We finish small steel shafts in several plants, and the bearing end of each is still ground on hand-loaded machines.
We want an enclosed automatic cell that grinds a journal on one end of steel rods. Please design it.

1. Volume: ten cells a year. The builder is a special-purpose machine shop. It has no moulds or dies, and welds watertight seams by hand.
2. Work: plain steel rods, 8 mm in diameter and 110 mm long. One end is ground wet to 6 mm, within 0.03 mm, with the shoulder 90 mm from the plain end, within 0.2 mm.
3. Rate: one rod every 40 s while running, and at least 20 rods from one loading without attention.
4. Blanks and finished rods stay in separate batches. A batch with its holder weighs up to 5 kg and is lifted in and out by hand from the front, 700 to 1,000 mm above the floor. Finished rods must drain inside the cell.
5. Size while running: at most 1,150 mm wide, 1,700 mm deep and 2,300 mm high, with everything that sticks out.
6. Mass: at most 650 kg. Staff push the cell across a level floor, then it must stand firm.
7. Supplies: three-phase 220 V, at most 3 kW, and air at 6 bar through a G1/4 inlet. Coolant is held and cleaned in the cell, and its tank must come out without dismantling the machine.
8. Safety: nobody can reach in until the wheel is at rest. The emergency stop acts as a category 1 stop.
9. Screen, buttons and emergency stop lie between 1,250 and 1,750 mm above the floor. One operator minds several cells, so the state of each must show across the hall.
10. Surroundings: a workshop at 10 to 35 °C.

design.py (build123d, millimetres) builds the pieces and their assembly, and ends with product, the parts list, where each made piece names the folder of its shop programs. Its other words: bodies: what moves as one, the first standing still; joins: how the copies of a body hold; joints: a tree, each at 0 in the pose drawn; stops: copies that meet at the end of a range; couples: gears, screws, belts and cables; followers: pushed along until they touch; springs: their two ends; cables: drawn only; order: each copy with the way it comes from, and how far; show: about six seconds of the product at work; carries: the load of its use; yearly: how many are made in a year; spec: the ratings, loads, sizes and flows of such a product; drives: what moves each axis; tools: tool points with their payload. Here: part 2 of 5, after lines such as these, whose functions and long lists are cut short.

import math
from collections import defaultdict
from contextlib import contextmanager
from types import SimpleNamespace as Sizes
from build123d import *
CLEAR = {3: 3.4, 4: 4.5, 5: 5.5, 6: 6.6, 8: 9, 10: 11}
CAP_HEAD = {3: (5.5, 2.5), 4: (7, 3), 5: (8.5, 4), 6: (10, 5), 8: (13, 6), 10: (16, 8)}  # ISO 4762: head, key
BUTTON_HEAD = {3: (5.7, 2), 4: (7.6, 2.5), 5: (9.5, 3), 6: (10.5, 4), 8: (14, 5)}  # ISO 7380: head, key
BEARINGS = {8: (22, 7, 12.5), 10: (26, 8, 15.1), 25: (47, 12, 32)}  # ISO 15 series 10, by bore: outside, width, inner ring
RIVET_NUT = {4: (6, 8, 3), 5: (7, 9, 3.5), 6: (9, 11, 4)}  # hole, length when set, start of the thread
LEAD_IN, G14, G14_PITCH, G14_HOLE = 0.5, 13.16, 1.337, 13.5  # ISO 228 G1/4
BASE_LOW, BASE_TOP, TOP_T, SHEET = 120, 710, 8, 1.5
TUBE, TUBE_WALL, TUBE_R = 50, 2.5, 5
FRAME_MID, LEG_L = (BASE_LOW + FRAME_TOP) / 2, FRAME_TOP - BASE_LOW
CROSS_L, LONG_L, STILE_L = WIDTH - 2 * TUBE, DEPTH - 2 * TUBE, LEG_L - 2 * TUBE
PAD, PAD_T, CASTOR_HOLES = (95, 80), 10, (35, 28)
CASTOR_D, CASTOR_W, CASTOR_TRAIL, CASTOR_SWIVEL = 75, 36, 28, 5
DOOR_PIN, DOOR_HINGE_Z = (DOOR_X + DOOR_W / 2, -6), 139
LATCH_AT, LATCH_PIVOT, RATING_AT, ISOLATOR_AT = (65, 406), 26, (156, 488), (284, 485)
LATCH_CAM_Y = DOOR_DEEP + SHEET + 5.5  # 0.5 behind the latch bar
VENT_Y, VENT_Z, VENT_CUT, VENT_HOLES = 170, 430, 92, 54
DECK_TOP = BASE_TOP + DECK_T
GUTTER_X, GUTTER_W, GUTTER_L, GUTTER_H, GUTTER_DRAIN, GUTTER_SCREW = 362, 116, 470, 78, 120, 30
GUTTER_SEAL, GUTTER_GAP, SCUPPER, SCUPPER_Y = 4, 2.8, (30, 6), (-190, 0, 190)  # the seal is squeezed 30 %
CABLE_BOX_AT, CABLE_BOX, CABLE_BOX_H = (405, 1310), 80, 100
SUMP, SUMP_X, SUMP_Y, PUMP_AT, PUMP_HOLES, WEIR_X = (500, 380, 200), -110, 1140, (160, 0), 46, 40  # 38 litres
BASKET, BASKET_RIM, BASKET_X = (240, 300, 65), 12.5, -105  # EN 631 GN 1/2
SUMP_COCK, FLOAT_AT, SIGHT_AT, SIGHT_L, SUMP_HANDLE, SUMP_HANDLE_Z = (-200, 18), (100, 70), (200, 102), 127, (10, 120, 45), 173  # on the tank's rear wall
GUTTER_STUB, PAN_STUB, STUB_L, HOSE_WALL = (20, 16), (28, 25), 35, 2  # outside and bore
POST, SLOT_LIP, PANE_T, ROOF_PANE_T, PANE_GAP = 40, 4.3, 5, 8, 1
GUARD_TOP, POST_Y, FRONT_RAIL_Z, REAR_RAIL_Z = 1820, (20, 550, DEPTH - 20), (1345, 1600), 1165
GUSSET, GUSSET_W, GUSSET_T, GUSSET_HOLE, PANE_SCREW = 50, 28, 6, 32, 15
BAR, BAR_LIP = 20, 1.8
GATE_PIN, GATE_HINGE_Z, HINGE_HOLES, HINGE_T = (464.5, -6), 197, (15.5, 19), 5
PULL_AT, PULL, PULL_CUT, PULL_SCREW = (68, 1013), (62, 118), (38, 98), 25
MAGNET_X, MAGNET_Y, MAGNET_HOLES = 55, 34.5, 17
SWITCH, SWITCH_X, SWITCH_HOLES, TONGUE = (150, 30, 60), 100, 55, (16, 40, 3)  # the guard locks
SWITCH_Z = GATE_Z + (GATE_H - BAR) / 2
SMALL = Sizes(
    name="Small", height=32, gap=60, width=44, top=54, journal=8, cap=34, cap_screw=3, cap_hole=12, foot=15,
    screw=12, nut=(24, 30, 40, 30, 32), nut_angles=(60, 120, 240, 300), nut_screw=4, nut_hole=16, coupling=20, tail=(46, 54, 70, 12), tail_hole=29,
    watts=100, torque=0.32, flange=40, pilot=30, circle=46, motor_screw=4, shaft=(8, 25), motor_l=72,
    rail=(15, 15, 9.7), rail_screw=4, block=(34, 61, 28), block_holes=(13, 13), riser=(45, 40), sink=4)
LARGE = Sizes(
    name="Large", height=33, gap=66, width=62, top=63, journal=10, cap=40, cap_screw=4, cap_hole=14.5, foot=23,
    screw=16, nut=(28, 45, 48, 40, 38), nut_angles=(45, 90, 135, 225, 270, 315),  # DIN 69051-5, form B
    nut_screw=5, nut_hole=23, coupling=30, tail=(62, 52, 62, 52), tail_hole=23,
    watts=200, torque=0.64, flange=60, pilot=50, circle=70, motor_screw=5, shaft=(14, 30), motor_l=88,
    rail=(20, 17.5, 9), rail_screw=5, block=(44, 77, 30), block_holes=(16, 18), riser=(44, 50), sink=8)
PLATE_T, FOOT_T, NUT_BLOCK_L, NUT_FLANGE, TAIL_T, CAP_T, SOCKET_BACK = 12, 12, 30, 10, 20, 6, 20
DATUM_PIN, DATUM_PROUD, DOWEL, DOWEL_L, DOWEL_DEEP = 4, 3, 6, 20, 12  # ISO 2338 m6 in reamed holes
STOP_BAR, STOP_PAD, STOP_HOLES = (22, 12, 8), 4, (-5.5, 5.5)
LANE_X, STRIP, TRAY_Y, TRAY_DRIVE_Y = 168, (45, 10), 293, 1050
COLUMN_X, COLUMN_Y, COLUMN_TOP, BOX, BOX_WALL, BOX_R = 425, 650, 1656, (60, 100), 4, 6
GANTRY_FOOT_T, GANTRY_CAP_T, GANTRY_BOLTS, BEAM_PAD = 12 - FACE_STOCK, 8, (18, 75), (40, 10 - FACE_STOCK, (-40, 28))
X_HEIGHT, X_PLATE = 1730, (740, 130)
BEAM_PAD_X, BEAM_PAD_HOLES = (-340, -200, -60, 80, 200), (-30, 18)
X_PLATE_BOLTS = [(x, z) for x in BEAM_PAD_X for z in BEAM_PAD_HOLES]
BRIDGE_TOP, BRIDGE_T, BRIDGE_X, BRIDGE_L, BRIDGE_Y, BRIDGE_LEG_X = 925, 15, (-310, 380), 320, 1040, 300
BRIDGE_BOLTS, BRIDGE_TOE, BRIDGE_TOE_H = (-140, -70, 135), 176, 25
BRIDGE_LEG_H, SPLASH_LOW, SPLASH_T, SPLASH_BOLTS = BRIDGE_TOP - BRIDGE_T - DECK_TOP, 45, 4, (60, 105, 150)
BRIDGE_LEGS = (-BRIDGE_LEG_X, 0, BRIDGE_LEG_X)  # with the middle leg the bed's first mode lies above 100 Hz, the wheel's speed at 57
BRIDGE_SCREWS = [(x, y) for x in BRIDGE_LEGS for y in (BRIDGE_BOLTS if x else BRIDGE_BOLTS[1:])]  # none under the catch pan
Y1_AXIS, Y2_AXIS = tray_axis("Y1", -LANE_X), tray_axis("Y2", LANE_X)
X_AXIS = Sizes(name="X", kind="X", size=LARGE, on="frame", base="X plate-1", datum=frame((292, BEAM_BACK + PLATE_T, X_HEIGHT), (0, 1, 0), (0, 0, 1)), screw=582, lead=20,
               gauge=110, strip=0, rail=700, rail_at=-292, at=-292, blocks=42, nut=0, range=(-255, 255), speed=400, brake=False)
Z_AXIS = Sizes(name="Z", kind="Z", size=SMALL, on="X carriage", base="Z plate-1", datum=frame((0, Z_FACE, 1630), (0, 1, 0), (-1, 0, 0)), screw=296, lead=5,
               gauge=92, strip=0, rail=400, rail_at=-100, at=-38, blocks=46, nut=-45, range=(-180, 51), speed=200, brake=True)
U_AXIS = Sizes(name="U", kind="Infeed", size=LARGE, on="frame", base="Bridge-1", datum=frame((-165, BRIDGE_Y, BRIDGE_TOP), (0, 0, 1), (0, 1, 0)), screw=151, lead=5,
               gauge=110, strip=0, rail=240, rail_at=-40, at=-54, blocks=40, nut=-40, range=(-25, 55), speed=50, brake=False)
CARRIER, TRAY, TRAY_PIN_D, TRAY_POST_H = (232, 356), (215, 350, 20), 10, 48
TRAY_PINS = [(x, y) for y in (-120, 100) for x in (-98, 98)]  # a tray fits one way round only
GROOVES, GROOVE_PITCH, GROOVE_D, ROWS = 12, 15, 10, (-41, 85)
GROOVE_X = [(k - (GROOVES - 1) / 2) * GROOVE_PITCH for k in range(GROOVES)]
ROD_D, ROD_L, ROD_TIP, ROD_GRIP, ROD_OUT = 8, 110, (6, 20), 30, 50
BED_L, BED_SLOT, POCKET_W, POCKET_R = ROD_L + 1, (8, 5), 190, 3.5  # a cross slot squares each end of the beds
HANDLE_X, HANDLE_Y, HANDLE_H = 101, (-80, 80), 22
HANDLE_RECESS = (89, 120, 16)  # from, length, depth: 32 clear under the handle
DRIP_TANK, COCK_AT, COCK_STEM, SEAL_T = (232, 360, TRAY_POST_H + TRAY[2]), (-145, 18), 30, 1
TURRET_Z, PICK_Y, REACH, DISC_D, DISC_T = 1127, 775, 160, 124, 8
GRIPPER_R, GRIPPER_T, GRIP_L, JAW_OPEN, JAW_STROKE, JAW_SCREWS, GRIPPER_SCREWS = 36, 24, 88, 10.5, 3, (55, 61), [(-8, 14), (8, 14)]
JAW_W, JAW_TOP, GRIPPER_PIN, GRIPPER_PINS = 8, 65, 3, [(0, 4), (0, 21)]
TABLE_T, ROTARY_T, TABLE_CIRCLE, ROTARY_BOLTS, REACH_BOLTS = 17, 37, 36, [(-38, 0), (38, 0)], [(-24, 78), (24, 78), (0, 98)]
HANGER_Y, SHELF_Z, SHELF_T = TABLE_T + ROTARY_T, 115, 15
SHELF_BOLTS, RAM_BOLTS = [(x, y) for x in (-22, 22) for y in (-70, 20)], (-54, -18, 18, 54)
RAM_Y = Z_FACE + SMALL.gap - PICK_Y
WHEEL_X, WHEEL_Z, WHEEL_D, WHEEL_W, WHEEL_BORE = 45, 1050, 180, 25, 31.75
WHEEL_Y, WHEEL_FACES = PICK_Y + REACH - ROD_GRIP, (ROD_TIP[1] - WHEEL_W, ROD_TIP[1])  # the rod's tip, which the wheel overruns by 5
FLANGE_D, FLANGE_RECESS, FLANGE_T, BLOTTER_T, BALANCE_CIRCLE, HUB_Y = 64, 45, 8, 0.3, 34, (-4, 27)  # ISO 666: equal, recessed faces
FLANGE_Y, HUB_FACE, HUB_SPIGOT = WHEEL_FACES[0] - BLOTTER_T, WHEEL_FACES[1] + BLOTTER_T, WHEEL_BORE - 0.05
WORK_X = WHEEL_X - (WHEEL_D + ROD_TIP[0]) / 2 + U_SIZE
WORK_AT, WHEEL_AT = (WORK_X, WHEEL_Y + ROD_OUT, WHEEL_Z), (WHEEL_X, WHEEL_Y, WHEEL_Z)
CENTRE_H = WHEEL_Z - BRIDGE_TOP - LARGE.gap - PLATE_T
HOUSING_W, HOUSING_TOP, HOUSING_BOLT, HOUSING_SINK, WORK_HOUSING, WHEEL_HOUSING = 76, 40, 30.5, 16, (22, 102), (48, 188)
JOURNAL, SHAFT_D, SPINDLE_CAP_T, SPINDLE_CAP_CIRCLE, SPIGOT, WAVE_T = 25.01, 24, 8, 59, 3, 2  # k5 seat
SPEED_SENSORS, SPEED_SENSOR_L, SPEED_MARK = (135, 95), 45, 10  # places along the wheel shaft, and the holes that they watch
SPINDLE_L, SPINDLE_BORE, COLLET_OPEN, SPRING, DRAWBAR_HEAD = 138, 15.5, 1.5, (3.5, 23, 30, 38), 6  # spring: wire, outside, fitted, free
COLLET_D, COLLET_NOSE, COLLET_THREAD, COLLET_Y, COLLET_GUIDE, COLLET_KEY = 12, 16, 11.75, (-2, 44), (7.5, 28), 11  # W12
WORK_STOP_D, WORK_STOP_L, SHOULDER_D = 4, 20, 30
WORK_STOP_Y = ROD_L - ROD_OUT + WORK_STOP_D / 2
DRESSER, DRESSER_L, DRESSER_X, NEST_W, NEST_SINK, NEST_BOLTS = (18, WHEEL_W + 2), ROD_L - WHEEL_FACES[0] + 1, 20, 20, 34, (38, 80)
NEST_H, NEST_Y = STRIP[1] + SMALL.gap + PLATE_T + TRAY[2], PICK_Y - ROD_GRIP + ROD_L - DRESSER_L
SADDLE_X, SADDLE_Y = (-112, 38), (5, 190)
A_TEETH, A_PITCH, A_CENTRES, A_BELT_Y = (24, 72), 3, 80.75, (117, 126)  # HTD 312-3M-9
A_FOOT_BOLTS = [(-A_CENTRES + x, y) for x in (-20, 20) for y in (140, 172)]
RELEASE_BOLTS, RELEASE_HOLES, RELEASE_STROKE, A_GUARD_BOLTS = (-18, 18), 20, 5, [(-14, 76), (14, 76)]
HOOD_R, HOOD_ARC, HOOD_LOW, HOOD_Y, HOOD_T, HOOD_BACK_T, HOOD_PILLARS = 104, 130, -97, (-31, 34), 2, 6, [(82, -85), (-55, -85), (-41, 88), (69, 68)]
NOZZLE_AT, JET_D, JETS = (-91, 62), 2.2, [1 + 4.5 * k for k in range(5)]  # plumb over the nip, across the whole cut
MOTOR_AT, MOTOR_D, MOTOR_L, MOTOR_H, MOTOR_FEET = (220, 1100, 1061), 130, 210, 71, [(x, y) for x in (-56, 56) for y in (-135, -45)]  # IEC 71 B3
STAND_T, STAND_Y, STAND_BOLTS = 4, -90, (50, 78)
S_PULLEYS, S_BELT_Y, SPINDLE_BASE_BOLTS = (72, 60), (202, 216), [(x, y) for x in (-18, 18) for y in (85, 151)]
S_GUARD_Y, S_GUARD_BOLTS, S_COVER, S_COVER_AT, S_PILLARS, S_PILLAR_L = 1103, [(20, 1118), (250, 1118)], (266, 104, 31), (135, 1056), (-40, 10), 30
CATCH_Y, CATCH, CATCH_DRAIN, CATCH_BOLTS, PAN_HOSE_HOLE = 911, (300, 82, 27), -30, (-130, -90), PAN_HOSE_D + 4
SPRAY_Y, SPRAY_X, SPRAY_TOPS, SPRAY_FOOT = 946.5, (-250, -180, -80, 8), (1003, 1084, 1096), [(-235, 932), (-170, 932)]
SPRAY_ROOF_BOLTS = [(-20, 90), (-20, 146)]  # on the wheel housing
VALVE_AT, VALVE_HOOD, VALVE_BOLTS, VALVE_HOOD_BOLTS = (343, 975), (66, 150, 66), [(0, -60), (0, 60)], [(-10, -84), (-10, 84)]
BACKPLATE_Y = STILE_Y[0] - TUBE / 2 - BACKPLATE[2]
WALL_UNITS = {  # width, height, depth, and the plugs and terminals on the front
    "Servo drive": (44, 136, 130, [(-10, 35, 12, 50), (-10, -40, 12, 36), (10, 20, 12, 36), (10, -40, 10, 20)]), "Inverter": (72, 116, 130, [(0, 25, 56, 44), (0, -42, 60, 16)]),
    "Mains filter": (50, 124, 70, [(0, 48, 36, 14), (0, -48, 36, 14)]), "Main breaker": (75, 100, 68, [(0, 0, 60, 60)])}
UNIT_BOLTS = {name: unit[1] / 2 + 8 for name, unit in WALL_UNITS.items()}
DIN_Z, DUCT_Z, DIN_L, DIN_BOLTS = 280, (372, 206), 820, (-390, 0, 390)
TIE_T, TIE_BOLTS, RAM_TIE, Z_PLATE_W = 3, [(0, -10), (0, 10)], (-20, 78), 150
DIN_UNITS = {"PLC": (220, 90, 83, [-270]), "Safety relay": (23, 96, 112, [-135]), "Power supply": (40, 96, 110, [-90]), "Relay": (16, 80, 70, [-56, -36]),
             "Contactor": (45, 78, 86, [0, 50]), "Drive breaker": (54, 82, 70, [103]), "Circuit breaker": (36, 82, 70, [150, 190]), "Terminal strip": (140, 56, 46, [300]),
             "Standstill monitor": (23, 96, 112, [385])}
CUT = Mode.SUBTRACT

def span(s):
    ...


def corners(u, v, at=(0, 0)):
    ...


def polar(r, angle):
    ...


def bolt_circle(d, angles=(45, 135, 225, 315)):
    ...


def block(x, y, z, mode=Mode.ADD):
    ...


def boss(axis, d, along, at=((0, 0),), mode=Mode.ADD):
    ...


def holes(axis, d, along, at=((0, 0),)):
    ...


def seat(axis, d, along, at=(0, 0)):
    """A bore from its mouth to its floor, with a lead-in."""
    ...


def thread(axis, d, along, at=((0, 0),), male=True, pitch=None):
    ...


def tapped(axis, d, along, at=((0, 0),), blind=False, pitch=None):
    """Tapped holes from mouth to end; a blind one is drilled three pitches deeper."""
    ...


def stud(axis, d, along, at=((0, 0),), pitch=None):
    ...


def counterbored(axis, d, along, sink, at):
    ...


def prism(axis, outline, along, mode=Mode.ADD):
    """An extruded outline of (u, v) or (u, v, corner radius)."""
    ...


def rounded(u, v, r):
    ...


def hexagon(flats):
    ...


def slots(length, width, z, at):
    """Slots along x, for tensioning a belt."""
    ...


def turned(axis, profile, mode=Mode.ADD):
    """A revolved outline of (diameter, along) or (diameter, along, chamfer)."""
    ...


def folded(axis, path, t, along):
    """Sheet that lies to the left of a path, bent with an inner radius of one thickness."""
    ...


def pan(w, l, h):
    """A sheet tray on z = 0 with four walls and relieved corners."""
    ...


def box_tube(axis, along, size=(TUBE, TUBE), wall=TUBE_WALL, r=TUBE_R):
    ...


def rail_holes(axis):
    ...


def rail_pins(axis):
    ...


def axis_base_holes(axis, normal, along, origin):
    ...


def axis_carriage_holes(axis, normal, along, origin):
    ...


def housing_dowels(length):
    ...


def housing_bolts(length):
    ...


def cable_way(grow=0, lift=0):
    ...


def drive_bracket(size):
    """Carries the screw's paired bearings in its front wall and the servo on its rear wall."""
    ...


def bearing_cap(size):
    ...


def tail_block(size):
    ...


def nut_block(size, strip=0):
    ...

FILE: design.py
def riser(size):
    with BuildPart() as spacer:
        high = (0, size.gap - size.block[2])
        block(*size.riser, high)
        holes("Z", CLEAR[size.rail_screw], high, corners(*size.block_holes))
    return spacer.part


def make_stop_bar():
    """The face of its pad lies on y = 0."""
    with BuildPart() as bar:
        w, l, h = STOP_BAR
        block(w, (STOP_PAD, STOP_PAD + l), (0, h))
        counterbored("Z", 4, (h, 0), 4, [(x, STOP_PAD + l / 2) for x in STOP_HOLES])
    return bar.part


def make_small_drive_bracket():
    return drive_bracket(SMALL)


def make_large_drive_bracket():
    return drive_bracket(LARGE)


def make_small_bearing_cap():
    return bearing_cap(SMALL)


def make_large_bearing_cap():
    return bearing_cap(LARGE)


def make_small_tail_block():
    return tail_block(SMALL)


def make_large_tail_block():
    return tail_block(LARGE)


def make_tray_nut_block():
    return nut_block(SMALL, STRIP[1])


def make_small_nut_block():
    return nut_block(SMALL)


def make_large_nut_block():
    return nut_block(LARGE)


def make_small_riser():
    return riser(SMALL)


def make_large_riser():
    return riser(LARGE)


# ==== Made pieces: tray shuttles
def make_rail_strip():
    with BuildPart() as strip:
        block(STRIP[0], Y1_AXIS.rail + 6, (0, STRIP[1]))
        holes("Z", CLEAR[4], (0, STRIP[1]), [(0, y) for y in rail_holes(Y1_AXIS)])
        holes("Z", DATUM_PIN, (0, STRIP[1]), rail_pins(Y1_AXIS))
    return strip.part


def make_carrier():
    with BuildPart() as plate:
        block(*CARRIER, (0, PLATE_T))
        axis_carriage_holes(Y2_AXIS, "Z", (PLATE_T, 0), (LANE_X, TRAY_Y, 0))
        tapped("Z", 8, (PLATE_T, 0), TRAY_PINS)
    return plate.part


# each cut along a groove: from, to, depth. The shallow one drains the two beds.
GROOVE_CUTS = [(-TRAY[1] / 2 - GROOVE_D, TRAY[1] / 2 + GROOVE_D, 1), *((y - (ROD_L - GROOVE_D) / 2, y + (ROD_L - GROOVE_D) / 2, ROD_D / 2) for y in ROWS)]


def tray_blank():
    with BuildPart() as tray:
        block(*TRAY[:2], (0, TRAY[2]))
        for y in ROWS:
            grip = y - ROD_L / 2 + ROD_GRIP
            prism("Z", rounded(POCKET_W, (grip - 11, grip + 11), POCKET_R), (TRAY[2] - 7, TRAY[2]), CUT)  # room for the fingers
            for s in (-1, 1):
                end = y + s * BED_L / 2
                prism("Z", rounded(POCKET_W, (end, end - s * BED_SLOT[0]), POCKET_R), (TRAY[2] - BED_SLOT[1], TRAY[2]), CUT)
        for s in (-1, 1):
            prism("Z", rounded((s * HANDLE_RECESS[0], s * TRAY[0]), HANDLE_RECESS[1], POCKET_R), (TRAY[2] - HANDLE_RECESS[2], TRAY[2]), CUT)
        holes("Z", TRAY_PIN_D + 0.5, (0, TRAY[2]), TRAY_PINS)
        counterbored("Z", 4, (0, TRAY[2]), 6, [(x, y) for x in (-HANDLE_X, HANDLE_X) for y in HANDLE_Y])
    return tray.part


def grooves(start, end, bottom, at):
    """Round-ended grooves along y."""
    with BuildPart(mode=Mode.PRIVATE) as groove:
        with BuildSketch() as section:
            SlotCenterToCenter(end - start, GROOVE_D, rotation=90)
            split(bisect_by=Plane.YZ)
        revolve(section.sketch, Axis.Y)
    with Locations(*((x, (start + end) / 2, bottom + GROOVE_D / 2) for x in at)):
        add(groove.part, mode=CUT)


def make_tray():
    blank = tray_blank()
    with BuildPart() as tray:
        add(blank)
        for start, end, deep in GROOVE_CUTS:
            grooves(start, end, TRAY[2] - deep, GROOVE_X)
    return tray.part


def make_tray_pin():
    with BuildPart() as pin:
        turned("Z", [(0, -11), (8, -11, 0.8), (8, -2), (6.3, -2), (6.3, 0), (TRAY_PIN_D, 0), (TRAY_PIN_D, 14, 1), (0, 14)])
        thread("Z", 8, (-11, -2))
        holes("Y", 4, TRAY_PIN_D, [(0, 7)])  # for a tommy bar
    return pin.part


def make_tray_post():
    with BuildPart() as post:
        top = TRAY_POST_H - SHEET - SEAL_T
        turned("Z", [(0, -13), (8, -13, 0.8), (8, -2), (6.3, -2), (6.3, 0), (15, 0), (15, top, LEAD_IN), (TRAY_PIN_D, top), (TRAY_PIN_D, top + 12, 1), (0, top + 12)])
        thread("Z", 8, (-13, -2))
        holes("Y", 4, 15, [(0, top - 8)])  # for a tommy bar
    return post.part


def make_drip_tank():
    with BuildPart() as tank:
        pan(*DRIP_TANK)  # the corners are welded tight by hand; the beads are left out
        holes("Z", 8.4, (0, SHEET), TRAY_PINS)
        holes("X", G14_HOLE, (0, DRIP_TANK[0]), [COCK_AT])
    return tank.part


# ==== Made pieces: gantry and head
def make_column():
    with BuildPart() as tube:
        box_tube("Z", (0, COLUMN_TOP - DECK_TOP - GANTRY_FOOT_T), BOX, BOX_WALL, BOX_R)
    return tube.part


def make_column_foot(stock=0):
    with BuildPart() as plate:
        through = (-stock, GANTRY_FOOT_T)
        prism("Z", rounded(66, 184, 4), through)
        holes("Z", CLEAR[10], through, [(0, 0), *corners(*GANTRY_BOLTS)])
        holes("Z", DOWEL, through, [(0, GANTRY_BOLTS[1])])
    return plate.part


def make_column_cap():
    with BuildPart() as plate:
        prism("Z", rounded(*BOX, BOX_R), (0, GANTRY_CAP_T))
    return plate.part


def make_beam():
    with BuildPart() as tube:
        box_tube("X", 2 * COLUMN_X + BOX[0], BOX, BOX_WALL, BOX_R)
    return tube.part


def make_beam_pad(stock=0):
    """The five pads are ground in one plane after welding, square to the feet."""
    with BuildPart() as pad:
        w, t, high = BEAM_PAD
        block(w, (-t, stock), high)
        tapped("Y", 6, (stock, -t), [(0, z) for z in BEAM_PAD_HOLES])
    return pad.part


def make_knee_plate():
    with BuildPart() as plate:
        prism("Z", [(0, -12), (0, -90), (15, -90, 3), (100, -12, 3), (100, 0), (12, 0)], GANTRY_CAP_T)
    return plate.part


def make_x_plate():
    with BuildPart() as plate:
        block(X_PLATE[0], (0, PLATE_T), X_PLATE[1])
        axis_base_holes(X_AXIS, "Y", (PLATE_T, 0), (0, 0, X_HEIGHT))
        holes("Y", CLEAR[6], (0, PLATE_T), X_PLATE_BOLTS)
    return plate.part


def make_z_plate():
    with BuildPart() as plate:
        block(Z_PLATE_W, (0, PLATE_T), (-416, 78))
        axis_carriage_holes(X_AXIS, "Y", (PLATE_T, 0), (0, 0, X_HEIGHT))
        axis_base_holes(Z_AXIS, "Y", (PLATE_T, 0), (0, 0, X_HEIGHT))
        tapped("X", 5, (-Z_PLATE_W / 2, 11 - Z_PLATE_W / 2), [(PLATE_T / 2, z) for _, z in TIE_BOLTS], blind=True)
    return plate.part


def make_ram():
    with BuildPart() as plate:
        block(140, (0, PLATE_T), (0, 423))
        axis_carriage_holes(Z_AXIS, "Y", (PLATE_T, 0), (0, 0, TURRET_Z + SHELF_Z))
        holes("Y", CLEAR[6], (0, PLATE_T), [(x, SHELF_T / 2) for x in RAM_BOLTS])
        tapped("Y", 5, (PLATE_T, 0), [(RAM_TIE[0], RAM_TIE[1] + z) for _, z in TIE_BOLTS])
    return plate.part


def make_shelf():
    with BuildPart() as plate:
        block(140, (-85, RAM_Y), (0, SHELF_T))
        counterbored("Z", 6, (SHELF_T, 0), 6.5, SHELF_BOLTS)
        tapped("Y", 6, (RAM_Y, RAM_Y - 15), [(x, SHELF_T / 2) for x in RAM_BOLTS], blind=True)
    return plate.part


def make_hanger():
    with BuildPart() as plate:
        block(150, (0, PLATE_T), (-45, 110))
        holes("Y", CLEAR[8], (0, PLATE_T), ROTARY_BOLTS)
        holes("Y", CLEAR[6], (0, PLATE_T), REACH_BOLTS)
    return plate.part


GRIPPER_ANGLES = (180, 270)  # about y, from straight up


def on_disc(points):
    return [(p.X, p.Z) for p in ((Rot(0, a, 0) * Pos(x, 0, GRIPPER_R + z)).position for a in GRIPPER_ANGLES for x, z in points)]


def make_turret_disc():
    with BuildPart() as disc:
        back, front = -GRIPPER_T / 2, -GRIPPER_T / 2 - DISC_T
        turned("Y", [(0, front), (DISC_D, front, 1), (DISC_D, back, LEAD_IN), (50, back), (50, 0, LEAD_IN), (19.97, 0), (19.97, 3, LEAD_IN), (0, 3)])
        counterbored("Y", 5, (front, 0), 7, bolt_circle(TABLE_CIRCLE))
        holes("Y", CLEAR[4], (front, back), on_disc(GRIPPER_SCREWS))
        holes("Y", GRIPPER_PIN, (front, back), on_disc(GRIPPER_PINS))
    return disc.part


FINGER_T, FINGER_W, FINGER_ROOT, FINGER_LIP, JAW_GRIP = 5, 14, 51, 2, 2.5  # the fingers meet the rod with 0.5 of the stroke to spare


def make_finger():
    with BuildPart() as finger:
        block((-FINGER_T, 0), FINGER_W, (FINGER_ROOT, GRIP_L + 4))
        block((0, FINGER_LIP), FINGER_W, (FINGER_ROOT, JAW_TOP))
        block((0, FINGER_LIP), JAW_W + 0.02, (FINGER_ROOT, JAW_TOP), CUT)  # its lips hug the jaw, and keep the groove in line with the collet
        holes("Y", ROD_D, FINGER_W, [(JAW_GRIP - JAW_OPEN, GRIP_L)])
        tapped("X", 3, (-FINGER_T, 0), [(0, z) for z in JAW_SCREWS])
    return finger.part


# ==== Made pieces: grinder
def make_bridge_leg(stock=0):
    with BuildPart() as leg:
        top, y, toe = BRIDGE_LEG_H, BRIDGE_L / 2, BRIDGE_TOE + 14
        side = [(toe, -stock), (toe, BRIDGE_TOE_H, 3), (y, BRIDGE_TOE_H, 5), (y, top + stock)]
        prism("X", side + [(-p[0], *p[1:]) for p in side[::-1]], BRIDGE_T)
        prism("X", rounded(BRIDGE_L - 90, (35, top - 40), 20), BRIDGE_T, CUT)
        holes("Z", CLEAR[8], (-stock, BRIDGE_TOE_H), [(0, -BRIDGE_TOE), (0, BRIDGE_TOE)])
        tapped("Z", 8, (top + stock, top - 18), [(0, v) for v in BRIDGE_BOLTS], blind=True)
        tapped("Y", 6, (y, y - 14), [(0, z) for z in SPLASH_BOLTS], blind=True)
    return leg.part


SPLASH_HOLES = [(x, z) for x in BRIDGE_LEGS for z in SPLASH_BOLTS]


def make_splash_sheet():
    """It also braces the three legs against sway."""
    with BuildPart() as sheet:
        prism("Z", rounded(2 * BRIDGE_LEG_X + BRIDGE_T, (SPLASH_LOW, BRIDGE_LEG_H - 1), 3), SPLASH_T)
        holes("Z", CLEAR[6], SPLASH_T, SPLASH_HOLES)
    return sheet.part


def make_bridge():
    def here(points, at=(0, 0)):
        return [(at[0] + x, at[1] + y - BRIDGE_Y) for x, y in points]

    with BuildPart() as plate:
        through = (0, -BRIDGE_T)
        prism("Z", rounded(BRIDGE_X, BRIDGE_L, 4), through)
        holes("Z", CLEAR[8], through, BRIDGE_SCREWS)
        axis_base_holes(U_AXIS, "Z", through, (0, BRIDGE_Y, 0))
        tapped("Z", 8, through, here(SPINDLE_BASE_BOLTS, WHEEL_AT) + here(corners(*STAND_BOLTS, (0, STAND_Y)), MOTOR_AT))
        tapped("Z", 5, through, here(S_GUARD_BOLTS + SPRAY_FOOT + [(x, CATCH_Y) for x in CATCH_BOLTS]) + here(VALVE_BOLTS + VALVE_HOOD_BOLTS, VALVE_AT))
        holes("Z", DOWEL, through, here(housing_dowels(WHEEL_HOUSING), WHEEL_AT))
        notch = [CATCH_DRAIN + x for x in span(PAN_HOSE_HOLE)], (-BRIDGE_L, CATCH_Y + PAN_HOSE_HOLE / 2 - BRIDGE_Y)
        prism("Z", rounded(*notch, 15), through, CUT)  # the pan's stub slides out forward
    return plate.part


def make_catch_pan():
    """Lies under the wheel; with its two thumb screws out it is drawn forward from under hood and spray wall."""
    with BuildPart() as tray:
        pan(*CATCH)  # the corners are welded tight by hand; the beads are left out
        holes("Z", PAN_STUB[1], (0, SHEET), [(CATCH_DRAIN, 0)])
        holes("Z", CLEAR[5], (0, SHEET), [(x, 0) for x in CATCH_BOLTS])
    return tray.part


SPRAY_ROOF_HOLES = [(WHEEL_X + x, WHEEL_Y + y) for x, y in SPRAY_ROOF_BOLTS]


def make_spray_wall():
    """Stands between the cut and the infeed, and drips into the pan. Only the rod passes it; its roof covers the slide between workhead and wheel head."""
    with BuildPart() as wall:
        sheet, (left, _, eave, right), roof, low = (SPRAY_Y, SPRAY_Y + SHEET), SPRAY_X, SPRAY_TOPS[2], WHEEL_Z + HOOD_LOW
        folded("X", [(sheet[1], low), (sheet[1], roof), (S_GUARD_Y - 1, roof)], SHEET, (eave, right))
        for x, top in zip(SPRAY_X, SPRAY_TOPS[:2]):
            prism("Y", [(x, low), (eave, low), (eave, top), (x, top, 5)], sheet)
        folded("X", [(SPRAY_Y - 24, BRIDGE_TOP), (sheet[1], BRIDGE_TOP), (sheet[1], low)], SHEET, (left, -CATCH[0] / 2 - 3))
        (x, front), (_, rear) = SPRAY_ROOF_HOLES
        prism("Z", rounded((0, x + 8), (front - 12, rear + 12), 4), (roof, roof + SHEET))
        prism("Y", rounded((WORK_X - U_AXIS.range[1] - 8, WORK_X - U_AXIS.range[0] + 8), [WHEEL_Z + z for z in span(ROD_D + 6)], 5), sheet, CUT)
        holes("Z", 6, (BRIDGE_TOP, BRIDGE_TOP + SHEET), SPRAY_FOOT)
        holes("Z", 5, (roof, roof + SHEET), SPRAY_ROOF_HOLES)
    return wall.part


def make_saddle():
    with BuildPart() as plate:
        through = (0, -PLATE_T)
        block(SADDLE_X, SADDLE_Y, through)
        axis_carriage_holes(U_AXIS, "Z", through, WORK_AT)
        tapped("Z", 6, through, housing_bolts(WORK_HOUSING))
        tapped("Z", 5, through, A_FOOT_BOLTS)
        holes("Z", DOWEL, through, housing_dowels(WORK_HOUSING))
        tapped("Y", 5, (SADDLE_Y[1], SADDLE_Y[1] - 10), [(x, -PLATE_T / 2) for x in RELEASE_BOLTS], blind=True)
    return plate.part


def housing(length, top):
    """One H6 bore right through takes both bearings; a wave spring under the rear cap preloads them against the front cap."""
    block(HOUSING_W, length, (-CENTRE_H, top))
    for mouth, way in zip(length, (1, -1)):
        seat("Y", BEARINGS[25][0], (mouth, sum(length) / 2))
        tapped("Y", 4, (mouth, mouth + way * 10), bolt_circle(SPINDLE_CAP_CIRCLE), blind=True)
    counterbored("Z", 6, (top, -CENTRE_H), top - HOUSING_TOP + HOUSING_SINK, housing_bolts(length))
    holes("Z", DOWEL, (-CENTRE_H, DOWEL_DEEP - CENTRE_H), housing_dowels(length))


def make_workhead_housing():
    with BuildPart() as body:
        housing(WORK_HOUSING, HOUSING_TOP)
        tapped("Z", 10, (HOUSING_TOP, 22), [(0, WORK_STOP_Y)])  # way in for the work stop
        tapped("Z", 4, (HOUSING_TOP, HOUSING_TOP - 8), A_GUARD_BOLTS, blind=True)
    return body.part


def make_wheel_housing():
    with BuildPart() as body:
        top = SPRAY_TOPS[2] - WHEEL_Z
        housing(WHEEL_HOUSING, top)
        tapped("Z", 4, (top, top - 8), SPRAY_ROOF_BOLTS, blind=True)
        tapped("Z", 8, (top, 22), [(0, y) for y in SPEED_SENSORS], pitch=1)
    return body.part


def make_wheel_head_base():
    with BuildPart() as base:
        top = WHEEL_Z - CENTRE_H - BRIDGE_TOP
        block(HOUSING_W, WHEEL_HOUSING, (0, top))
        counterbored("Z", 8, (top, 0), 22, SPINDLE_BASE_BOLTS)
        tapped("Z", 6, (top, top - 12), housing_bolts(WHEEL_HOUSING), blind=True)
        for along in ((0, DOWEL_DEEP), (top, top - DOWEL_DEEP)):
            holes("Z", DOWEL, along, housing_dowels(WHEEL_HOUSING))
    return base.part


def make_spindle_cap():
    """Its spigot points along +y; the lip seal sits behind a narrow gap that keeps grit off it."""
    with BuildPart() as cap:
        spigot = BEARINGS[25][0] - 0.06
        turned("Y", [(26, -SPINDLE_CAP_T), (69, -SPINDLE_CAP_T, 1), (69, 0), (spigot, 0), (spigot, SPIGOT, LEAD_IN), (40, SPIGOT), (40, 0), (35, 0, LEAD_IN), (35, -6), (26, -6)])
        holes("Y", CLEAR[4], (-SPINDLE_CAP_T, 0), bolt_circle(SPINDLE_CAP_CIRCLE))
    return cap.part


def shaft_middle(length):
    """Two bearing seats and the shoulders between them."""
    a, b, wide = length[0] + SPIGOT, length[1] - SPIGOT - WAVE_T, BEARINGS[25][1]
    return [(SHAFT_D, a - 1.5), (JOURNAL, a), (JOURNAL, a + wide), (SHOULDER_D, a + wide), (SHOULDER_D, b - wide), (JOURNAL, b - wide), (JOURNAL, b), (SHAFT_D, b + 1.5)]


def make_work_spindle():
    """Its nose is the seat of a W12 collet."""
    with BuildPart() as spindle:
        bore = [(SPINDLE_BORE, SPINDLE_L), (SPINDLE_BORE, COLLET_GUIDE[1] + 0.64), (COLLET_D, COLLET_GUIDE[1]), (COLLET_D, COLLET_GUIDE[0])]
        turned("Y", [(COLLET_NOSE, 0), (SHAFT_D, 0, 1), *shaft_middle(WORK_HOUSING), (SHAFT_D, SPINDLE_L, 1), *bore])
        tapped("Z", 3, (SHAFT_D / 2, COLLET_D / 2 - 1), [(0, COLLET_KEY)])
        holes("Z", WORK_STOP_D, (0, SHOULDER_D / 2), [(0, WORK_STOP_Y)])
        tapped("Z", 3, (1 - SPINDLE_BORE / 2, -SHOULDER_D / 2), [(0, WORK_STOP_Y)])
    return spindle.part


def make_drawbar():
    """Screws onto the collet until the spring has its fitted length, 410 N; the work stop then passes through it, and keeps it from unscrewing."""
    with BuildPart() as bar:
        nose, head, d, bore = COLLET_Y[1] - 12, SPINDLE_L + SPRING[2], SPINDLE_BORE - 0.5, ROD_D + 1
        turned("Y", [(0, nose), (d, nose, LEAD_IN), (d, head), (SHAFT_D, head), (SHAFT_D, head + DRAWBAR_HEAD, 1), (0, head + DRAWBAR_HEAD)])
        tapped("Y", COLLET_THREAD, (nose, nose + 20), blind=True)  # W12 buttress thread 11.75 x 1.25, flanks 45 and 5 degrees
        turned("Y", [(0, nose), (bore, nose), (bore, WORK_STOP_Y + 1), (0, WORK_STOP_Y + 1 + 0.3 * bore)], CUT)
        holes("Z", 7.5, d, [(0, WORK_STOP_Y + COLLET_OPEN / 2)])
        holes("Z", 3, SHAFT_D, [(0, head + DRAWBAR_HEAD / 2)])  # for a tommy bar
    return bar.part


def make_collet_spring():
    with BuildPart() as spring:
        wire, outside, fitted, _ = SPRING
        boss("Z", outside, (0, fitted))
        holes("Z", outside - 2 * wire, (0, fitted))
    return spring.part


def taper(y, stock=0):
    """The 1:4 nose of the wheel shaft."""
    return SHAFT_D - (HUB_Y[1] + 1 - y) / 4 - 2 * stock, y


def make_wheel_shaft():
    with BuildPart() as shaft:
        end, relief, (small, large) = -27, -12, (y + 1 for y in HUB_Y)
        nose = [(0, end), (12, end, 1.2), (12, relief), (9.6, relief), (9.6, relief + 3), (12, relief + 3), (12, small), taper(small), taper(large)]
        turned("Y", [*nose, *shaft_middle(WHEEL_HOUSING), (SHAFT_D, 226, 1), (0, 226)])
        thread("Y", 12, (end, relief))  # right-handed: grinding tightens the nut
        holes("Z", 4, SHAFT_D, [(0, 30.5)])  # for a tommy bar, when the wheel is changed
        holes("Z", SPEED_MARK, SHOULDER_D + 2, [(0, SPEED_SENSORS[0])])
        holes("X", SPEED_MARK, SHOULDER_D + 2, [(SPEED_SENSORS[1], 0)])  # crossed, so that one sensor at least always sees steel
    return shaft.part


def make_wheel_hub(stock=0):
    with BuildPart() as hub:
        (front, rear), spigot, face = HUB_Y, HUB_SPIGOT + 2 * stock, HUB_FACE - stock
        recess = [(spigot, HUB_FACE + 1), (FLANGE_RECESS, HUB_FACE + 1), (FLANGE_RECESS, face)]
        turned("Y", [taper(front, stock), (spigot, front, LEAD_IN + stock), *recess, (FLANGE_D, face), (FLANGE_D, rear, 1), taper(rear, stock)])
    return hub.part


def make_wheel_flange():
    """The wheel set is balanced by moving set screws among its six holes."""
    with BuildPart() as flange:
        turned("Y", [(12.2, -FLANGE_T), (FLANGE_D, -FLANGE_T, 2), (FLANGE_D, 0), (FLANGE_RECESS, 0), (FLANGE_RECESS, -1), (12.2, -1)])
        tapped("Y", 8, (-FLANGE_T, -1), bolt_circle(BALANCE_CIRCLE, range(30, 360, 60)))
    return flange.part


def hood_outline(along):
    x, z = polar(HOOD_R, HOOD_ARC)
    with BuildSketch(Plane.XY.offset(along[0])) as sketch:
        with BuildLine():
            CenterArc((0, 0), HOOD_R, 0, HOOD_ARC)
            Polyline((x, z), (x, HOOD_LOW), (HOOD_R, HOOD_LOW), (HOOD_R, 0))
        make_face()
    extrude(sketch.sketch, along[1] - along[0], dir=(0, 0, 1))


def make_hood_back():
    with BuildPart() as plate:
        through = (HOOD_BACK_T, 0)
        hood_outline(span(through))
        prism("Z", rounded((NOZZLE_AT[0] - 12, -50), (NOZZLE_AT[1] - 12, NOZZLE_AT[1] + 12), 5), through)
        holes("Z", 28, through)
        holes("Z", CLEAR[4], through, bolt_circle(SPINDLE_CAP_CIRCLE))
        tapped("Z", 5, through, HOOD_PILLARS)
        tapped("Z", 10, through, [NOZZLE_AT])
    return plate.part


def make_hood_front():
    with BuildPart() as plate:
        hood_outline((0, HOOD_T))
        holes("Z", 6, (0, HOOD_T), HOOD_PILLARS)
    return plate.part


def make_hood_band():
    with BuildPart() as band:
        inner = HOOD_R - HOOD_T
        with BuildSketch():
            with BuildLine():
                CenterArc((0, 0), HOOD_R, 0, HOOD_ARC)
                Line(polar(HOOD_R, HOOD_ARC), polar(inner, HOOD_ARC))
                CenterArc((0, 0), inner, 0, HOOD_ARC)
                Polyline((inner, 0), (inner, HOOD_LOW), (HOOD_R, HOOD_LOW), (HOOD_R, 0))
            make_face()
        extrude(amount=HOOD_Y[1] - HOOD_Y[0], dir=(0, 0, 1))
    return band.part


def make_motor_stand():
    with BuildPart() as stand:
        top = MOTOR_AT[2] - MOTOR_H - BRIDGE_TOP - STAND_T
        folded("X", [(-92, 0), (-58, 0), (-58, top), (58, top), (58, 0), (92, 0)], STAND_T, 136)
        holes("Z", CLEAR[6], (top, top + STAND_T), [(x, y - STAND_Y) for x, y in MOTOR_FEET])
        slots(15, CLEAR[8], (0, STAND_T), corners(*STAND_BOLTS))
    return stand.part


def make_wheel_belt_guard():
    with BuildPart() as guard:
        folded("X", [(0, 185), (0, 0), (24, 0)], SHEET, (0, 2 * S_COVER_AT[0]))
        holes("Z", 6, (0, SHEET), [(x, y - S_GUARD_Y) for x, y in S_GUARD_BOLTS])
        holes("Y", 68, (0, SHEET), [(WHEEL_X, WHEEL_Z - BRIDGE_TOP)])
        holes("Y", 24, (0, SHEET), [(MOTOR_AT[0], MOTOR_AT[2] - BRIDGE_TOP)])
        holes("Y", CLEAR[5], (0, SHEET), [(S_COVER_AT[0] + x, S_COVER_AT[1] - BRIDGE_TOP) for x in S_PILLARS])
    return guard.part


def make_wheel_belt_cover():
    with BuildPart() as cover:
        pan(*S_COVER)
        holes("Z", 6, (0, SHEET), [(x, 0) for x in S_PILLARS])
    return cover.part


def make_work_belt_guard():
    """Its apron runs with the saddle, and covers the infeed's rails and coupling on the side away from the wheel."""
    with BuildPart() as guard:
        left, right, front, rear, low = -A_CENTRES - 34, HOUSING_W / 2 + 2, 66, SPINDLE_L + 3, 2 - HOUSING_TOP - CENTRE_H
        folded("X", [(front, 0), (rear, 0), (rear, low)], SHEET, (left + SHEET, right - SHEET))
        folded("Y", [(left - 20, low), (left, low), (left, 0), (right, 0), (right, low)], SHEET, (front, rear - SHEET))
        prism("Z", rounded((left - 95, left - 8), (-4, 165), 5), (low, low + SHEET))
        holes("Y", SHAFT_D + 4, (rear, rear + SHEET), [(0, -HOUSING_TOP)])  # it slides back past the drawbar, then lifts off
        block((left + SHEET, 1 - HOUSING_W / 2), (rear, rear + SHEET), (low, low + 16), CUT)  # over the motor bracket's foot
        holes("Z", CLEAR[4], (0, SHEET), A_GUARD_BOLTS)
    return guard.part


def make_work_motor_bracket():
    with BuildPart() as bracket:
        wall, wide = (WORK_HOUSING[1], WORK_HOUSING[1] + 10), (-LARGE.width / 2, A_CENTRES - HOUSING_W / 2 - 5)
        block(wide, (wall[0], 182), (-CENTRE_H, 10 - CENTRE_H))
        block(wide, wall, (-CENTRE_H, 32))
        seat("Y", LARGE.pilot, wall)
        tapped("Y", 5, wall, bolt_circle(LARGE.circle))
        slots(10.5, 6.5, (-CENTRE_H, 10 - CENTRE_H), [(x + A_CENTRES, y) for x, y in A_FOOT_BOLTS])
    return bracket.part


def make_release_plate():
    with BuildPart() as plate:
        block(56, (0, PLATE_T), (-CENTRE_H - PLATE_T, 28))
        holes("Y", 18, (0, PLATE_T))
        holes("Y", CLEAR[5], (0, PLATE_T), [(x, -CENTRE_H - PLATE_T / 2) for x in RELEASE_BOLTS])
        tapped("Y", 5, (PLATE_T, 0), corners(RELEASE_HOLES, RELEASE_HOLES))
    return plate.part

NEST_GROOVE = (40, DRESSER_L - GROOVE_D / 2 - 1, -ROD_D / 2)  # from, to, bottom


def nest_blank():
    with BuildPart() as nest:
        block(NEST_W, (-8, DRESSER_L + 8), (-NEST_H, 0))
        block(NEST_W, (-0.3, 47), (-DRESSER[0] / 2, 0), CUT)  # for the roll and the fingers
        block(NEST_W, (DRESSER_L + 0.3 - BED_SLOT[0], DRESSER_L + 0.3), (-BED_SLOT[1], 0), CUT)
        counterbored("Z", 6, (0, -NEST_H), NEST_SINK, [(0, y) for y in NEST_BOLTS])
    return nest.part


def make_dresser_nest():
    """Keeps the dresser between the two lanes, where the loader fetches it like a blank."""
    blank = nest_blank()
    with BuildPart() as nest:
        add(blank)
        grooves(*NEST_GROOVE, [0])
    return nest.part


def make_valve_hood():
    with BuildPart() as hood:
        w, l, h = VALVE_HOOD
        prism("Y", [(-w / 2, 0), (w / 2, 0), (w / 2, h, 42), (-w / 2, h, 6)], l)
        fillet([e for e in hood.edges() if abs(e.center().Y) > l / 2 - 1 and e.center().Z > 1], 4)
        prism("Z", rounded((VALVE_HOOD_BOLTS[0][0] - 9, VALVE_HOOD_BOLTS[0][0] + 9), l + 34, 4), (0, 4))
        prism("Y", [(3 - w / 2, 0), (w / 2 - 3, 0), (w / 2 - 3, h - 3, 39), (3 - w / 2, h - 3, 3)], l - 6, CUT)
        prism("Y", rounded((-26, 24), (10, 36), 4), (0, l / 2), CUT)  # way out for the tubes
        holes("Z", 6, (0, 4), VALVE_HOOD_BOLTS)
    return hood.part


# ==== Bought pieces: fasteners and bearings
def make_screw(kind, d, length):
    with BuildPart() as screw:
        shank = [(0, -length), (d, -length), (d, 0)]
        if kind == "Cap screw":
            head, key = CAP_HEAD[d]
            turned("Z", [*shank, (head, 0), (head, d), (0, d)])
            prism("Z", hexagon(key), (0.45 * d, d), CUT)
        elif kind == "Button screw":
            head, key = BUTTON_HEAD[d]
            turned("Z", [*shank, (head, 0), (head, 0.15 * d), (0.55 * head, 0.55 * d), (0, 0.55 * d)])
            prism("Z", hexagon(key), (0.15 * d, d), CUT)
        elif kind == "Hex bolt":
            boss("Z", d, (-length, 0))
            prism("Z", hexagon(CAP_HEAD[d][0]), (0, 0.66 * d))
        else:
            boss("Z", d, (-length, 0))
            prism("Z", hexagon(d / 2), (-d / 2, 0), CUT)
    return screw.part


def make_dowel(d, length):
    with BuildPart() as dowel:
        turned("Z", [(0, 0), (d, 0, d / 10), (d, length, d / 10), (0, length)])
    return dowel.part


def make_nut(d, flats, high, pitch=None):
    with BuildPart() as nut:
        prism("Z", hexagon(flats), (0, high))
        tapped("Z", d, (0, high), pitch=pitch)
    return nut.part


def make_slot_nut(d, lip, wide, narrow, high, length):
    """Lies under the lips of a T-slot that runs along x in the face z = 0."""
    with BuildPart() as nut:
        side = [(wide / 2, -lip), (wide / 2, -lip - high / 2), (narrow / 2, -lip - high)]
        prism("X", side + [(-y, z) for y, z in side[::-1]], length)
        tapped("Z", d, (-lip, -lip - high))
    return nut.part


def make_rivet_nut(d):
    # its flush head and the bulb that is set behind the wall are left out
    with BuildPart() as nut:
        hole, length, start = RIVET_NUT[d]
        turned("Z", [(d + 0.6, 0), (hole, 0), (hole, -length), (d, -length), (d, -start), (d + 0.6, -start)])
        thread("Z", d, (-start, -length), male=False)
    return nut.part


def make_ring(bore, outside, wide):
    with BuildPart() as ring:
        turned("Z", [(bore, 0), (outside, 0), (outside, wide), (bore, wide)])
    return ring.part


def ball_track(d, wide):
    return [(d, 0.25 * wide), (d + 2, 0.25 * wide + 1), (d + 2, 0.75 * wide - 1), (d, 0.75 * wide)]


def make_inner_ring(bore):
    _, wide, ring = BEARINGS[bore]
    with BuildPart() as inner:
        turned("Z", [(bore, 0, 0.4), (ring, 0), *ball_track(ring, wide), (ring, wide), (bore, wide, 0.4)])
    return inner.part


def make_outer_ring(bore):
    outside, wide, ring = BEARINGS[bore]
    with BuildPart() as outer:
        turned("Z", [(outside, 0), (ring + 0.2, 0), *ball_track(ring + 0.2, wide), (ring + 0.2, wide), (outside, wide)])
    return outer.part


# ==== Bought pieces: base
def make_castor_plate():
    with BuildPart() as plate:
        prism("Z", rounded(PAD[0] - 5, PAD[1] - 5, 8), (-3, 0))
        boss("Z", 54, (-12, -3))
        boss("Z", 16, (-22, -12))
        holes("Z", CLEAR[8], (-3, 0), corners(*CASTOR_HOLES))
    return plate.part


CASTOR_AXLE = (-CASTOR_TRAIL, CASTOR_D / 2 - BASE_LOW + PAD_T)


def make_castor_fork():
    """Pressed steel: a round crown, a skirt that slopes out over the wheel, and two cheeks that taper to the axle bolt."""
    with BuildPart() as fork:
        (y, z), wide, (front, back), skirt = CASTOR_AXLE, CASTOR_W + 9, (-46, 27), -26
        for level, w, ends, r in ((-12, 54, (-back, back), 25), (skirt, wide, (front, back), 5)):
            with BuildSketch(Plane.XY.offset(level)), Locations((0, sum(ends) / 2)):
                RectangleRounded(w, ends[1] - ends[0], r)
        loft()
        prism("Z", rounded(wide, (front, back), 5), (z - 12, skirt))
        prism("X", [(front - 1, 0), (back + 1, 0), (back + 1, skirt), (y + 7, z - 11, 10), (y - 11, z - 11, 10), (front - 1, skirt - 4)], 60, Mode.INTERSECT)
        prism("Y", rounded(CASTOR_W + 3, (z - 20, z + CASTOR_D / 2 + 2), 3), 120, CUT)
        holes("Z", 16.1, (-22, -12))
        boss("X", 12, wide, [CASTOR_AXLE])
        for s in (-1, 1):
            prism("X", [(y + u, z + v) for u, v in hexagon(15)], (s * wide / 2, s * (wide / 2 + 7)))
    return fork.part


def make_castor_wheel():
    with BuildPart() as wheel:
        boss("X", CASTOR_D, CASTOR_W, [CASTOR_AXLE])
        fillet(wheel.edges().filter_by(GeomType.CIRCLE), 6)
        holes("X", 12.1, CASTOR_W, [CASTOR_AXLE])
    return wheel.part


def make_levelling_foot():
    with BuildPart() as foot:
        turned("Z", [(0, 0), (60, 0), (60, 6), (24, 18), (0, 18)])
        prism("Z", hexagon(19), (18, 28))
        stud("Z", 16, (28, BASE_LOW + 25))
    return foot.part


def make_cabinet_hinge_arm():
    """For the right door, with the pin on the z axis; turned over, it serves the left."""
    with BuildPart() as arm:
        leg = CROSS_L / 2 - DOOR_PIN[0]
        boss("Z", 8.6, 30)
        prism("Z", [(1, 0), (4, 0), (4, 20), (leg, 20), (leg, 40), (1, 40)], 30)
        block((-5, 5), (-5, 5), 16.4, CUT)
        boss("Z", 4, 30)
        counterbored("X", 5, (1, leg), leg - 25, [(TUBE / 2 - DOOR_PIN[1], z) for z in (-8, 8)])
    return arm.part


def make_cabinet_hinge_leaf():
    with BuildPart() as leaf:
        face = -DOOR_PIN[1] - SHEET
        block((-16, -5), (-2, face), 30)
        block((-5, 0), (-2, 4), 16)
        boss("Z", 8.6, 16)
        holes("Z", 4.1, 16)
        tapped("Y", 3, (face, -1), [(-11, -9), (-11, 9)])
    return leaf.part


def make_latch_body():
    with BuildPart() as body:
        prism("Y", rounded(34, 92, 16), (-8, 0))
        fillet(body.edges().group_by(Axis.Y)[0], 3)
        boss("Y", 22, (0, 18), [(0, LATCH_PIVOT)])
        prism("Y", rounded(22, (-22, LATCH_PIVOT + 12), 9), (-8, -7), CUT)
        boss("Y", 16, (-8, -7), [(0, LATCH_PIVOT)])
        boss("Y", 16, (-11, -8), [(0, -32)])
        fillet(body.edges().group_by(Axis.Y)[0], 1)
        block(2, (-11, -8), (-35, -27), CUT)  # keyway of the release button
        holes("Y", 10.1, (-8, 18), [(0, LATCH_PIVOT)])
        tapped("Y", 4, (0, -6), [(0, 0), (0, -32)])
    return body.part


def make_latch_handle():
    with BuildPart() as handle:
        prism("Y", rounded(18, (-46, 10), 7), (-14, -8.05))
        fillet(handle.edges().group_by(Axis.Y)[0], 2)
        boss("Y", 10, (-9, LATCH_CAM_Y))
        block(7, (LATCH_CAM_Y, LATCH_CAM_Y + 2.5), 7)
        tapped("Y", 5, (LATCH_CAM_Y + 2.5, LATCH_CAM_Y - 10))
    return handle.part


def make_latch_cam():
    with BuildPart() as cam:
        prism("Y", rounded((-LATCH_AT[0] + 4, 9), 18, 4), (0, 3))
        block(7.1, (0, 3), 7.1, CUT)
    return cam.part


def make_isolator_case():
    with BuildPart() as case:
        prism("Y", rounded(90, 78, 5), (-16, 0))
        chamfer(case.edges().group_by(Axis.Y)[0], 2)
        holes("Y", 26.2, (-16, 0))
        tapped("Y", 4, (0, -8), corners(32, 28))
    return case.part


def make_isolator_knob():
    with BuildPart() as knob:
        turned("Y", [(0, -22), (68, -22, 2), (68, -16), (26, -16), (26, 20), (0, 20)])
        prism("Y", [(-33, -9, 4), (35, -5, 3), (35, 5, 3), (-33, 9, 4)], (-34, -22))
        fillet(knob.edges().group_by(Axis.Y)[0], 2)
        prism("Y", rounded((-4, 28), 4, 1.5), (-34, -30), CUT)  # for the padlock slide
        block(13, (14, 20), 10.4, CUT)
    return knob.part


def make_vent(fan):
    with BuildPart() as vent:
        prism("Z", rounded(125, 125, 6), (0, 8))
        block(VENT_CUT - 2, VENT_CUT - 2, (-40 if fan else -10, 0))
        holes("Z", 84, (-40, 2))
        if fan:
            boss("Z", 36, (-38, 2))
        for k in range(-3, 4):
            block(88, (12 * k - 3, 12 * k + 3), (2, 8), CUT)
        holes("Z", CLEAR[3], (0, 8), corners(VENT_HOLES, VENT_HOLES))
    return vent.part


def make_gland(bore):
    with BuildPart() as gland:
        prism("Z", hexagon(27), (0, 16))
        turned("Z", [(0, 16), (25, 16), (19, 24), (0, 24)])
        stud("Z", 22, (0, -10), pitch=1.5)
        holes("Z", bore, (-10, 24))
    return gland.part


def make_cable_bush():
    with BuildPart() as bush:
        prism("Z", rounded(CABLE_BOX, CABLE_BOX, TUBE_R), (0, 5))
        plug = CABLE_BOX - 2 * TUBE_WALL + 0.6
        prism("Z", rounded(plug, plug, TUBE_R - TUBE_WALL), (-12, 0))
        holes("Z", 66, (-12, 5))
    return bush.part


def make_grommet(hole, bore, deep):
    with BuildPart() as grommet:
        turned("Z", [(bore, -deep), (hole + 0.8, -deep, LEAD_IN), (hole + 0.8, 0), (hole + 6, 0), (hole + 6, 3, 1), (bore, 3)])
    return grommet.part


def make_air_unit():
    with BuildPart() as unit:
        block(84, (0, 44), 40)
        boss("Z", 36, (-95, 62), [(-20, 24)])
        block((6, 36), (8, 38), (20, 58))
        boss("Y", 36, (44, 58), [(-20, 0)])
        holes("X", 11.4, (-42, -30), [(24, 0)])  # G1/4 inlet
        tapped("Y", 5, (0, 10), [(-20, 0), (20, 0)])
    return unit.part


def make_coolant_pump():
    with BuildPart() as pump:
        prism("Z", rounded(112, 112, 10), (0, 8))
        turned("Z", [(0, -170), (88, -170), (88, -135), (45, -125), (45, 0), (96, 0), (96, 140, 8), (0, 140)])
        boss("Y", 14, (45, 70), [(0, 20)])
        block(50, (-72, -44), (60, 110))
        holes("Z", CLEAR[5], (0, 8), corners(PUMP_HOLES, PUMP_HOLES))
    return pump.part


def make_strainer():
    # its perforation and filter fleece are left out
    with BuildPart() as basket:
        w, l, deep = BASKET
        prism("Z", rounded(w, l, 20), (1 - deep, 0))
        prism("Z", rounded(w + 2 * BASKET_RIM, l + 2 * BASKET_RIM, 20), (0, 1))
        prism("Z", rounded(w - 2, l - 2, 19), (2 - deep, 1), CUT)
    return basket.part


def make_sight_glass():
    with BuildPart() as gauge:
        ports = [(0, z) for z in span(SIGHT_L)]
        prism("Y", rounded(26, SIGHT_L + 26, 12), (0, 20))
        stud("Y", G14, (0, -9), ports, G14_PITCH)
        holes("Y", 6, (-9, 12), ports)
        holes("Z", 10, SIGHT_L + 10, [(0, 11)])
    return gauge.part


def make_float_switch():
    with BuildPart() as switch:
        prism("Z", hexagon(19), (0, 6))
        boss("Z", 8, (6, 24))
        boss("Z", 17, (24, 70))
        stud("Z", G14, (0, -12), pitch=G14_PITCH)
    return switch.part


def make_gutter_seal():
    with BuildPart() as seal:
        w, l = GUTTER_W + 2 * GUTTER_GAP, GUTTER_L + 2 * GUTTER_GAP
        block(w, l, (-TOP_T, 0))
        block(w - 2 * GUTTER_SEAL, l - 2 * GUTTER_SEAL, (-TOP_T, 0), CUT)
    return seal.part


def make_thumb_screw():
    with BuildPart() as screw:
        turned("Z", [(0, 0), (10, 0), (10, 7.5), (20, 7.5, LEAD_IN), (20, 11.5, LEAD_IN), (0, 11.5)])
        stud("Z", 5, (0, -10))
    return screw.part


# ==== Bought pieces: electrics. They stand on the backplate's face, z out of it and y up.
def make_wall_unit(name):
    w, h, deep, plugs = WALL_UNITS[name]
    with BuildPart() as unit:
        bolt = UNIT_BOLTS[name]
        block(w, 2 * bolt + 14, (0, 4))
        prism("Z", rounded(w, h, 2), (4, deep))
        for x, y, pw, ph in plugs:
            block((x - pw / 2, x + pw / 2), (y - ph / 2, y + ph / 2), (deep, deep + 12))
        holes("Z", CLEAR[4], (0, 4), [(0, -bolt), (0, bolt)])
        if name == "Main breaker":
            block(9.95, 9.95, (deep - 8, deep + 12), CUT)
    return unit.part


def make_breaker_shaft():
    with BuildPart() as shaft:
        block(10, 10, (WALL_UNITS["Main breaker"][2] - 8, BACKPLATE_Y - 13))
    return shaft.part


def make_din_rail():
    with BuildPart() as rail:
        side = [(13.5, 0), (13.5, 6.5), (17.5, 6.5), (17.5, 7.5), (12.5, 7.5), (12.5, 1)]  # EN 60715, 35 x 7.5
        prism("X", side + [(-y, z) for y, z in side[::-1]], DIN_L)
        holes("Z", CLEAR[4], (0, 1), [(x, 0) for x in DIN_BOLTS])
    return rail.part


def make_din_unit(name):
    w, h, deep, _ = DIN_UNITS[name]
    with BuildPart() as unit:
        side = [(17.5, 7.5), (17.5, 6.5), (17, 6.5), (17.5, 5), (17.5, 3), (19, 3), (19, 22), (21, 22), (21, 3), (h / 2, 3), (h / 2, deep - 16), (h / 2 - 14, deep - 16), (h / 2 - 14, deep)]
        prism("X", side + [(-y, z) for y, z in side[::-1]], w)
        ways = max(int(w // 14), 1)
        holes("Z", 5, (deep - 20, deep - 16), [((k - (ways - 1) / 2) * 13, s * (h / 2 - 7)) for k in range(ways) for s in (-1, 1)])
    return unit.part


def make_edge_grommet():
    # its rear lip is left out
    with BuildPart() as strip:
        for grow, along, mode in ((3, (0, 1.5), Mode.ADD), (0.3, (-4, 0), Mode.ADD), (-2, (-4, 1.5), CUT)):
            prism("Z", cable_way(grow), along, mode)
    return strip.part


def make_cable_entry():
    """A membrane that is pierced for each cable, and seals and grips it."""
    with BuildPart() as plate:
        prism("Y", cable_way(5, FRAME_MID), (0, 3))
        prism("Y", cable_way(0.3, FRAME_MID), (-4, 0))
        for d, at in ENTRIES:
            holes("Y", d, (-4, 3), [at])
    return plate.part


def make_earth_lug():
    with BuildPart() as lug:
        prism("Z", rounded(9, (-18, 4.5), 4), (0, 1))
        boss("Y", 5, (-18, -8), [(0, 3)])
        holes("Z", CLEAR[4], (0, 1))
    return lug.part


def make_duct():
    with BuildPart() as duct:
        block(DIN_L, 30, (0, 50))
        block(DIN_L, 26, (2, 50), CUT)
        with Locations((0, 0, 32)), GridLocations(31, 0, 26, 1):
            Box(10, 30, 36, mode=CUT)
        holes("Z", CLEAR[4], (0, 2), [(x, 0) for x in DIN_BOLTS])
    return duct.part


# ==== Bought pieces: guard and panel
def make_gusset():
    with BuildPart() as gusset:
        prism("Z", [(0, 0), (GUSSET, 0), (GUSSET, 9), (18, 18, 45), (9, GUSSET), (0, GUSSET)], GUSSET_W)
        block((GUSSET_T, GUSSET), (GUSSET_T, GUSSET), GUSSET_W - 10, CUT)
        for axis in "XY":
            holes(axis, CLEAR[8], (0, GUSSET_T), [(GUSSET_HOLE, 0)])
        tapped("Z", 5, (GUSSET_W / 2, GUSSET_W / 2 - 5), [(PANE_SCREW, PANE_SCREW)])
    return gusset.part


def make_post_cap():
    with BuildPart() as cap:
        prism("Z", rounded(POST, POST, 3), (0, 3))
        boss("Z", 6.88, (-10, 0))
    return cap.part


def make_eye_bolt():
    with BuildPart() as eye:
        boss("Z", 20, (0, 6))
        with Locations((0, 0, 20)):
            Torus(14, 4, rotation=(90, 0, 0))
        stud("Z", 8, (0, -11))  # cut down from 13, to clear the floor of the slot
    return eye.part


def make_corner_cube():
    """Joins a profile on its +x face to one on its +y face."""
    with BuildPart() as cube:
        block(BAR, BAR, BAR)
        for axis in "XY":
            holes(axis, CLEAR[5], BAR)
            holes(axis, 10, (-BAR / 2, 8))
    return cube.part


def make_hinge_leaf(pin):
    """The pin lies on the z axis; the leaf with the pin is screwed to the post at +x."""
    with BuildPart() as leaf:
        s, face = 1 if pin else -1, -GATE_PIN[1]
        prism("Y", rounded((0, s * 25), 64, 2), (face - HINGE_T, face))
        holes("Z", 12.4, 64)
        for z in ((-32, -14.2), (14.2, 32)) if pin else ((-14, 14),):
            boss("Z", 11, z)
            block((0, s * 8), (face - HINGE_T, face - 1), z)
        boss("Z", 5 if pin else 5.1, 64, mode=Mode.ADD if pin else CUT)
        holes("Y", CLEAR[5], (0, face), [(s * HINGE_HOLES[0], z) for z in (-HINGE_HOLES[1], HINGE_HOLES[1])])
    return leaf.part


def make_door_pull():
    with BuildPart() as pull:
        prism("Z", rounded(*PULL, 3), (0, 7))
        chamfer(pull.edges().group_by(Axis.Z)[-1], 1.5)
        prism("Z", rounded(37, 97, 4), (-14, 0))
        prism("Z", rounded(32, 92, 3), (-12, 7), CUT)
        chamfer(pull.faces().sort_by(Axis.Z)[-1].inner_wires()[0].edges(), 2)
        tapped("Z", 4, (0, 6), [(-PULL_SCREW, 0), (PULL_SCREW, 0)])
    return pull.part


def make_door_switch():
    """Its back lies on y = 0, with the slot for the tongue at the origin."""
    # A spring drives its bolt through the tongue and a solenoid draws it; the bolt is left out
    with BuildPart() as switch:
        w, deep, h = SWITCH
        prism("Y", rounded(w, (-BAR / 2, h - BAR / 2), 3), (0, deep))
        block(TONGUE[0] + 10, (0, deep - 7), TONGUE[2] + 3, CUT)
        counterbored("Y", 5, (deep, 0), 10, [(x, FRONT_RAIL_Z[0] - SWITCH_Z) for x in (-SWITCH_HOLES, SWITCH_HOLES)])
    return switch.part


def make_door_tongue():
    with BuildPart() as tongue:
        w, l, t = TONGUE
        block(48, 16, (0, t))
        prism("Y", [(-w / 2, 0), (w / 2, 0), (w / 2, l, 4), (-w / 2, l, 4)], t)
        holes("Y", 8, t, [(0, l - 9)])
        holes("Z", CLEAR[5], (0, t), [(-MAGNET_HOLES, 0), (MAGNET_HOLES, 0)])
    return tongue.part


def make_door_catch():
    with BuildPart() as catch:
        prism("Y", [(-27, 0), (27, 0), (27, 32, 8), (-27, 32, 8)], 13)
        counterbored("Z", 4, (32, 0), 8, [(-MAGNET_HOLES, 0), (MAGNET_HOLES, 0)])
    return catch.part
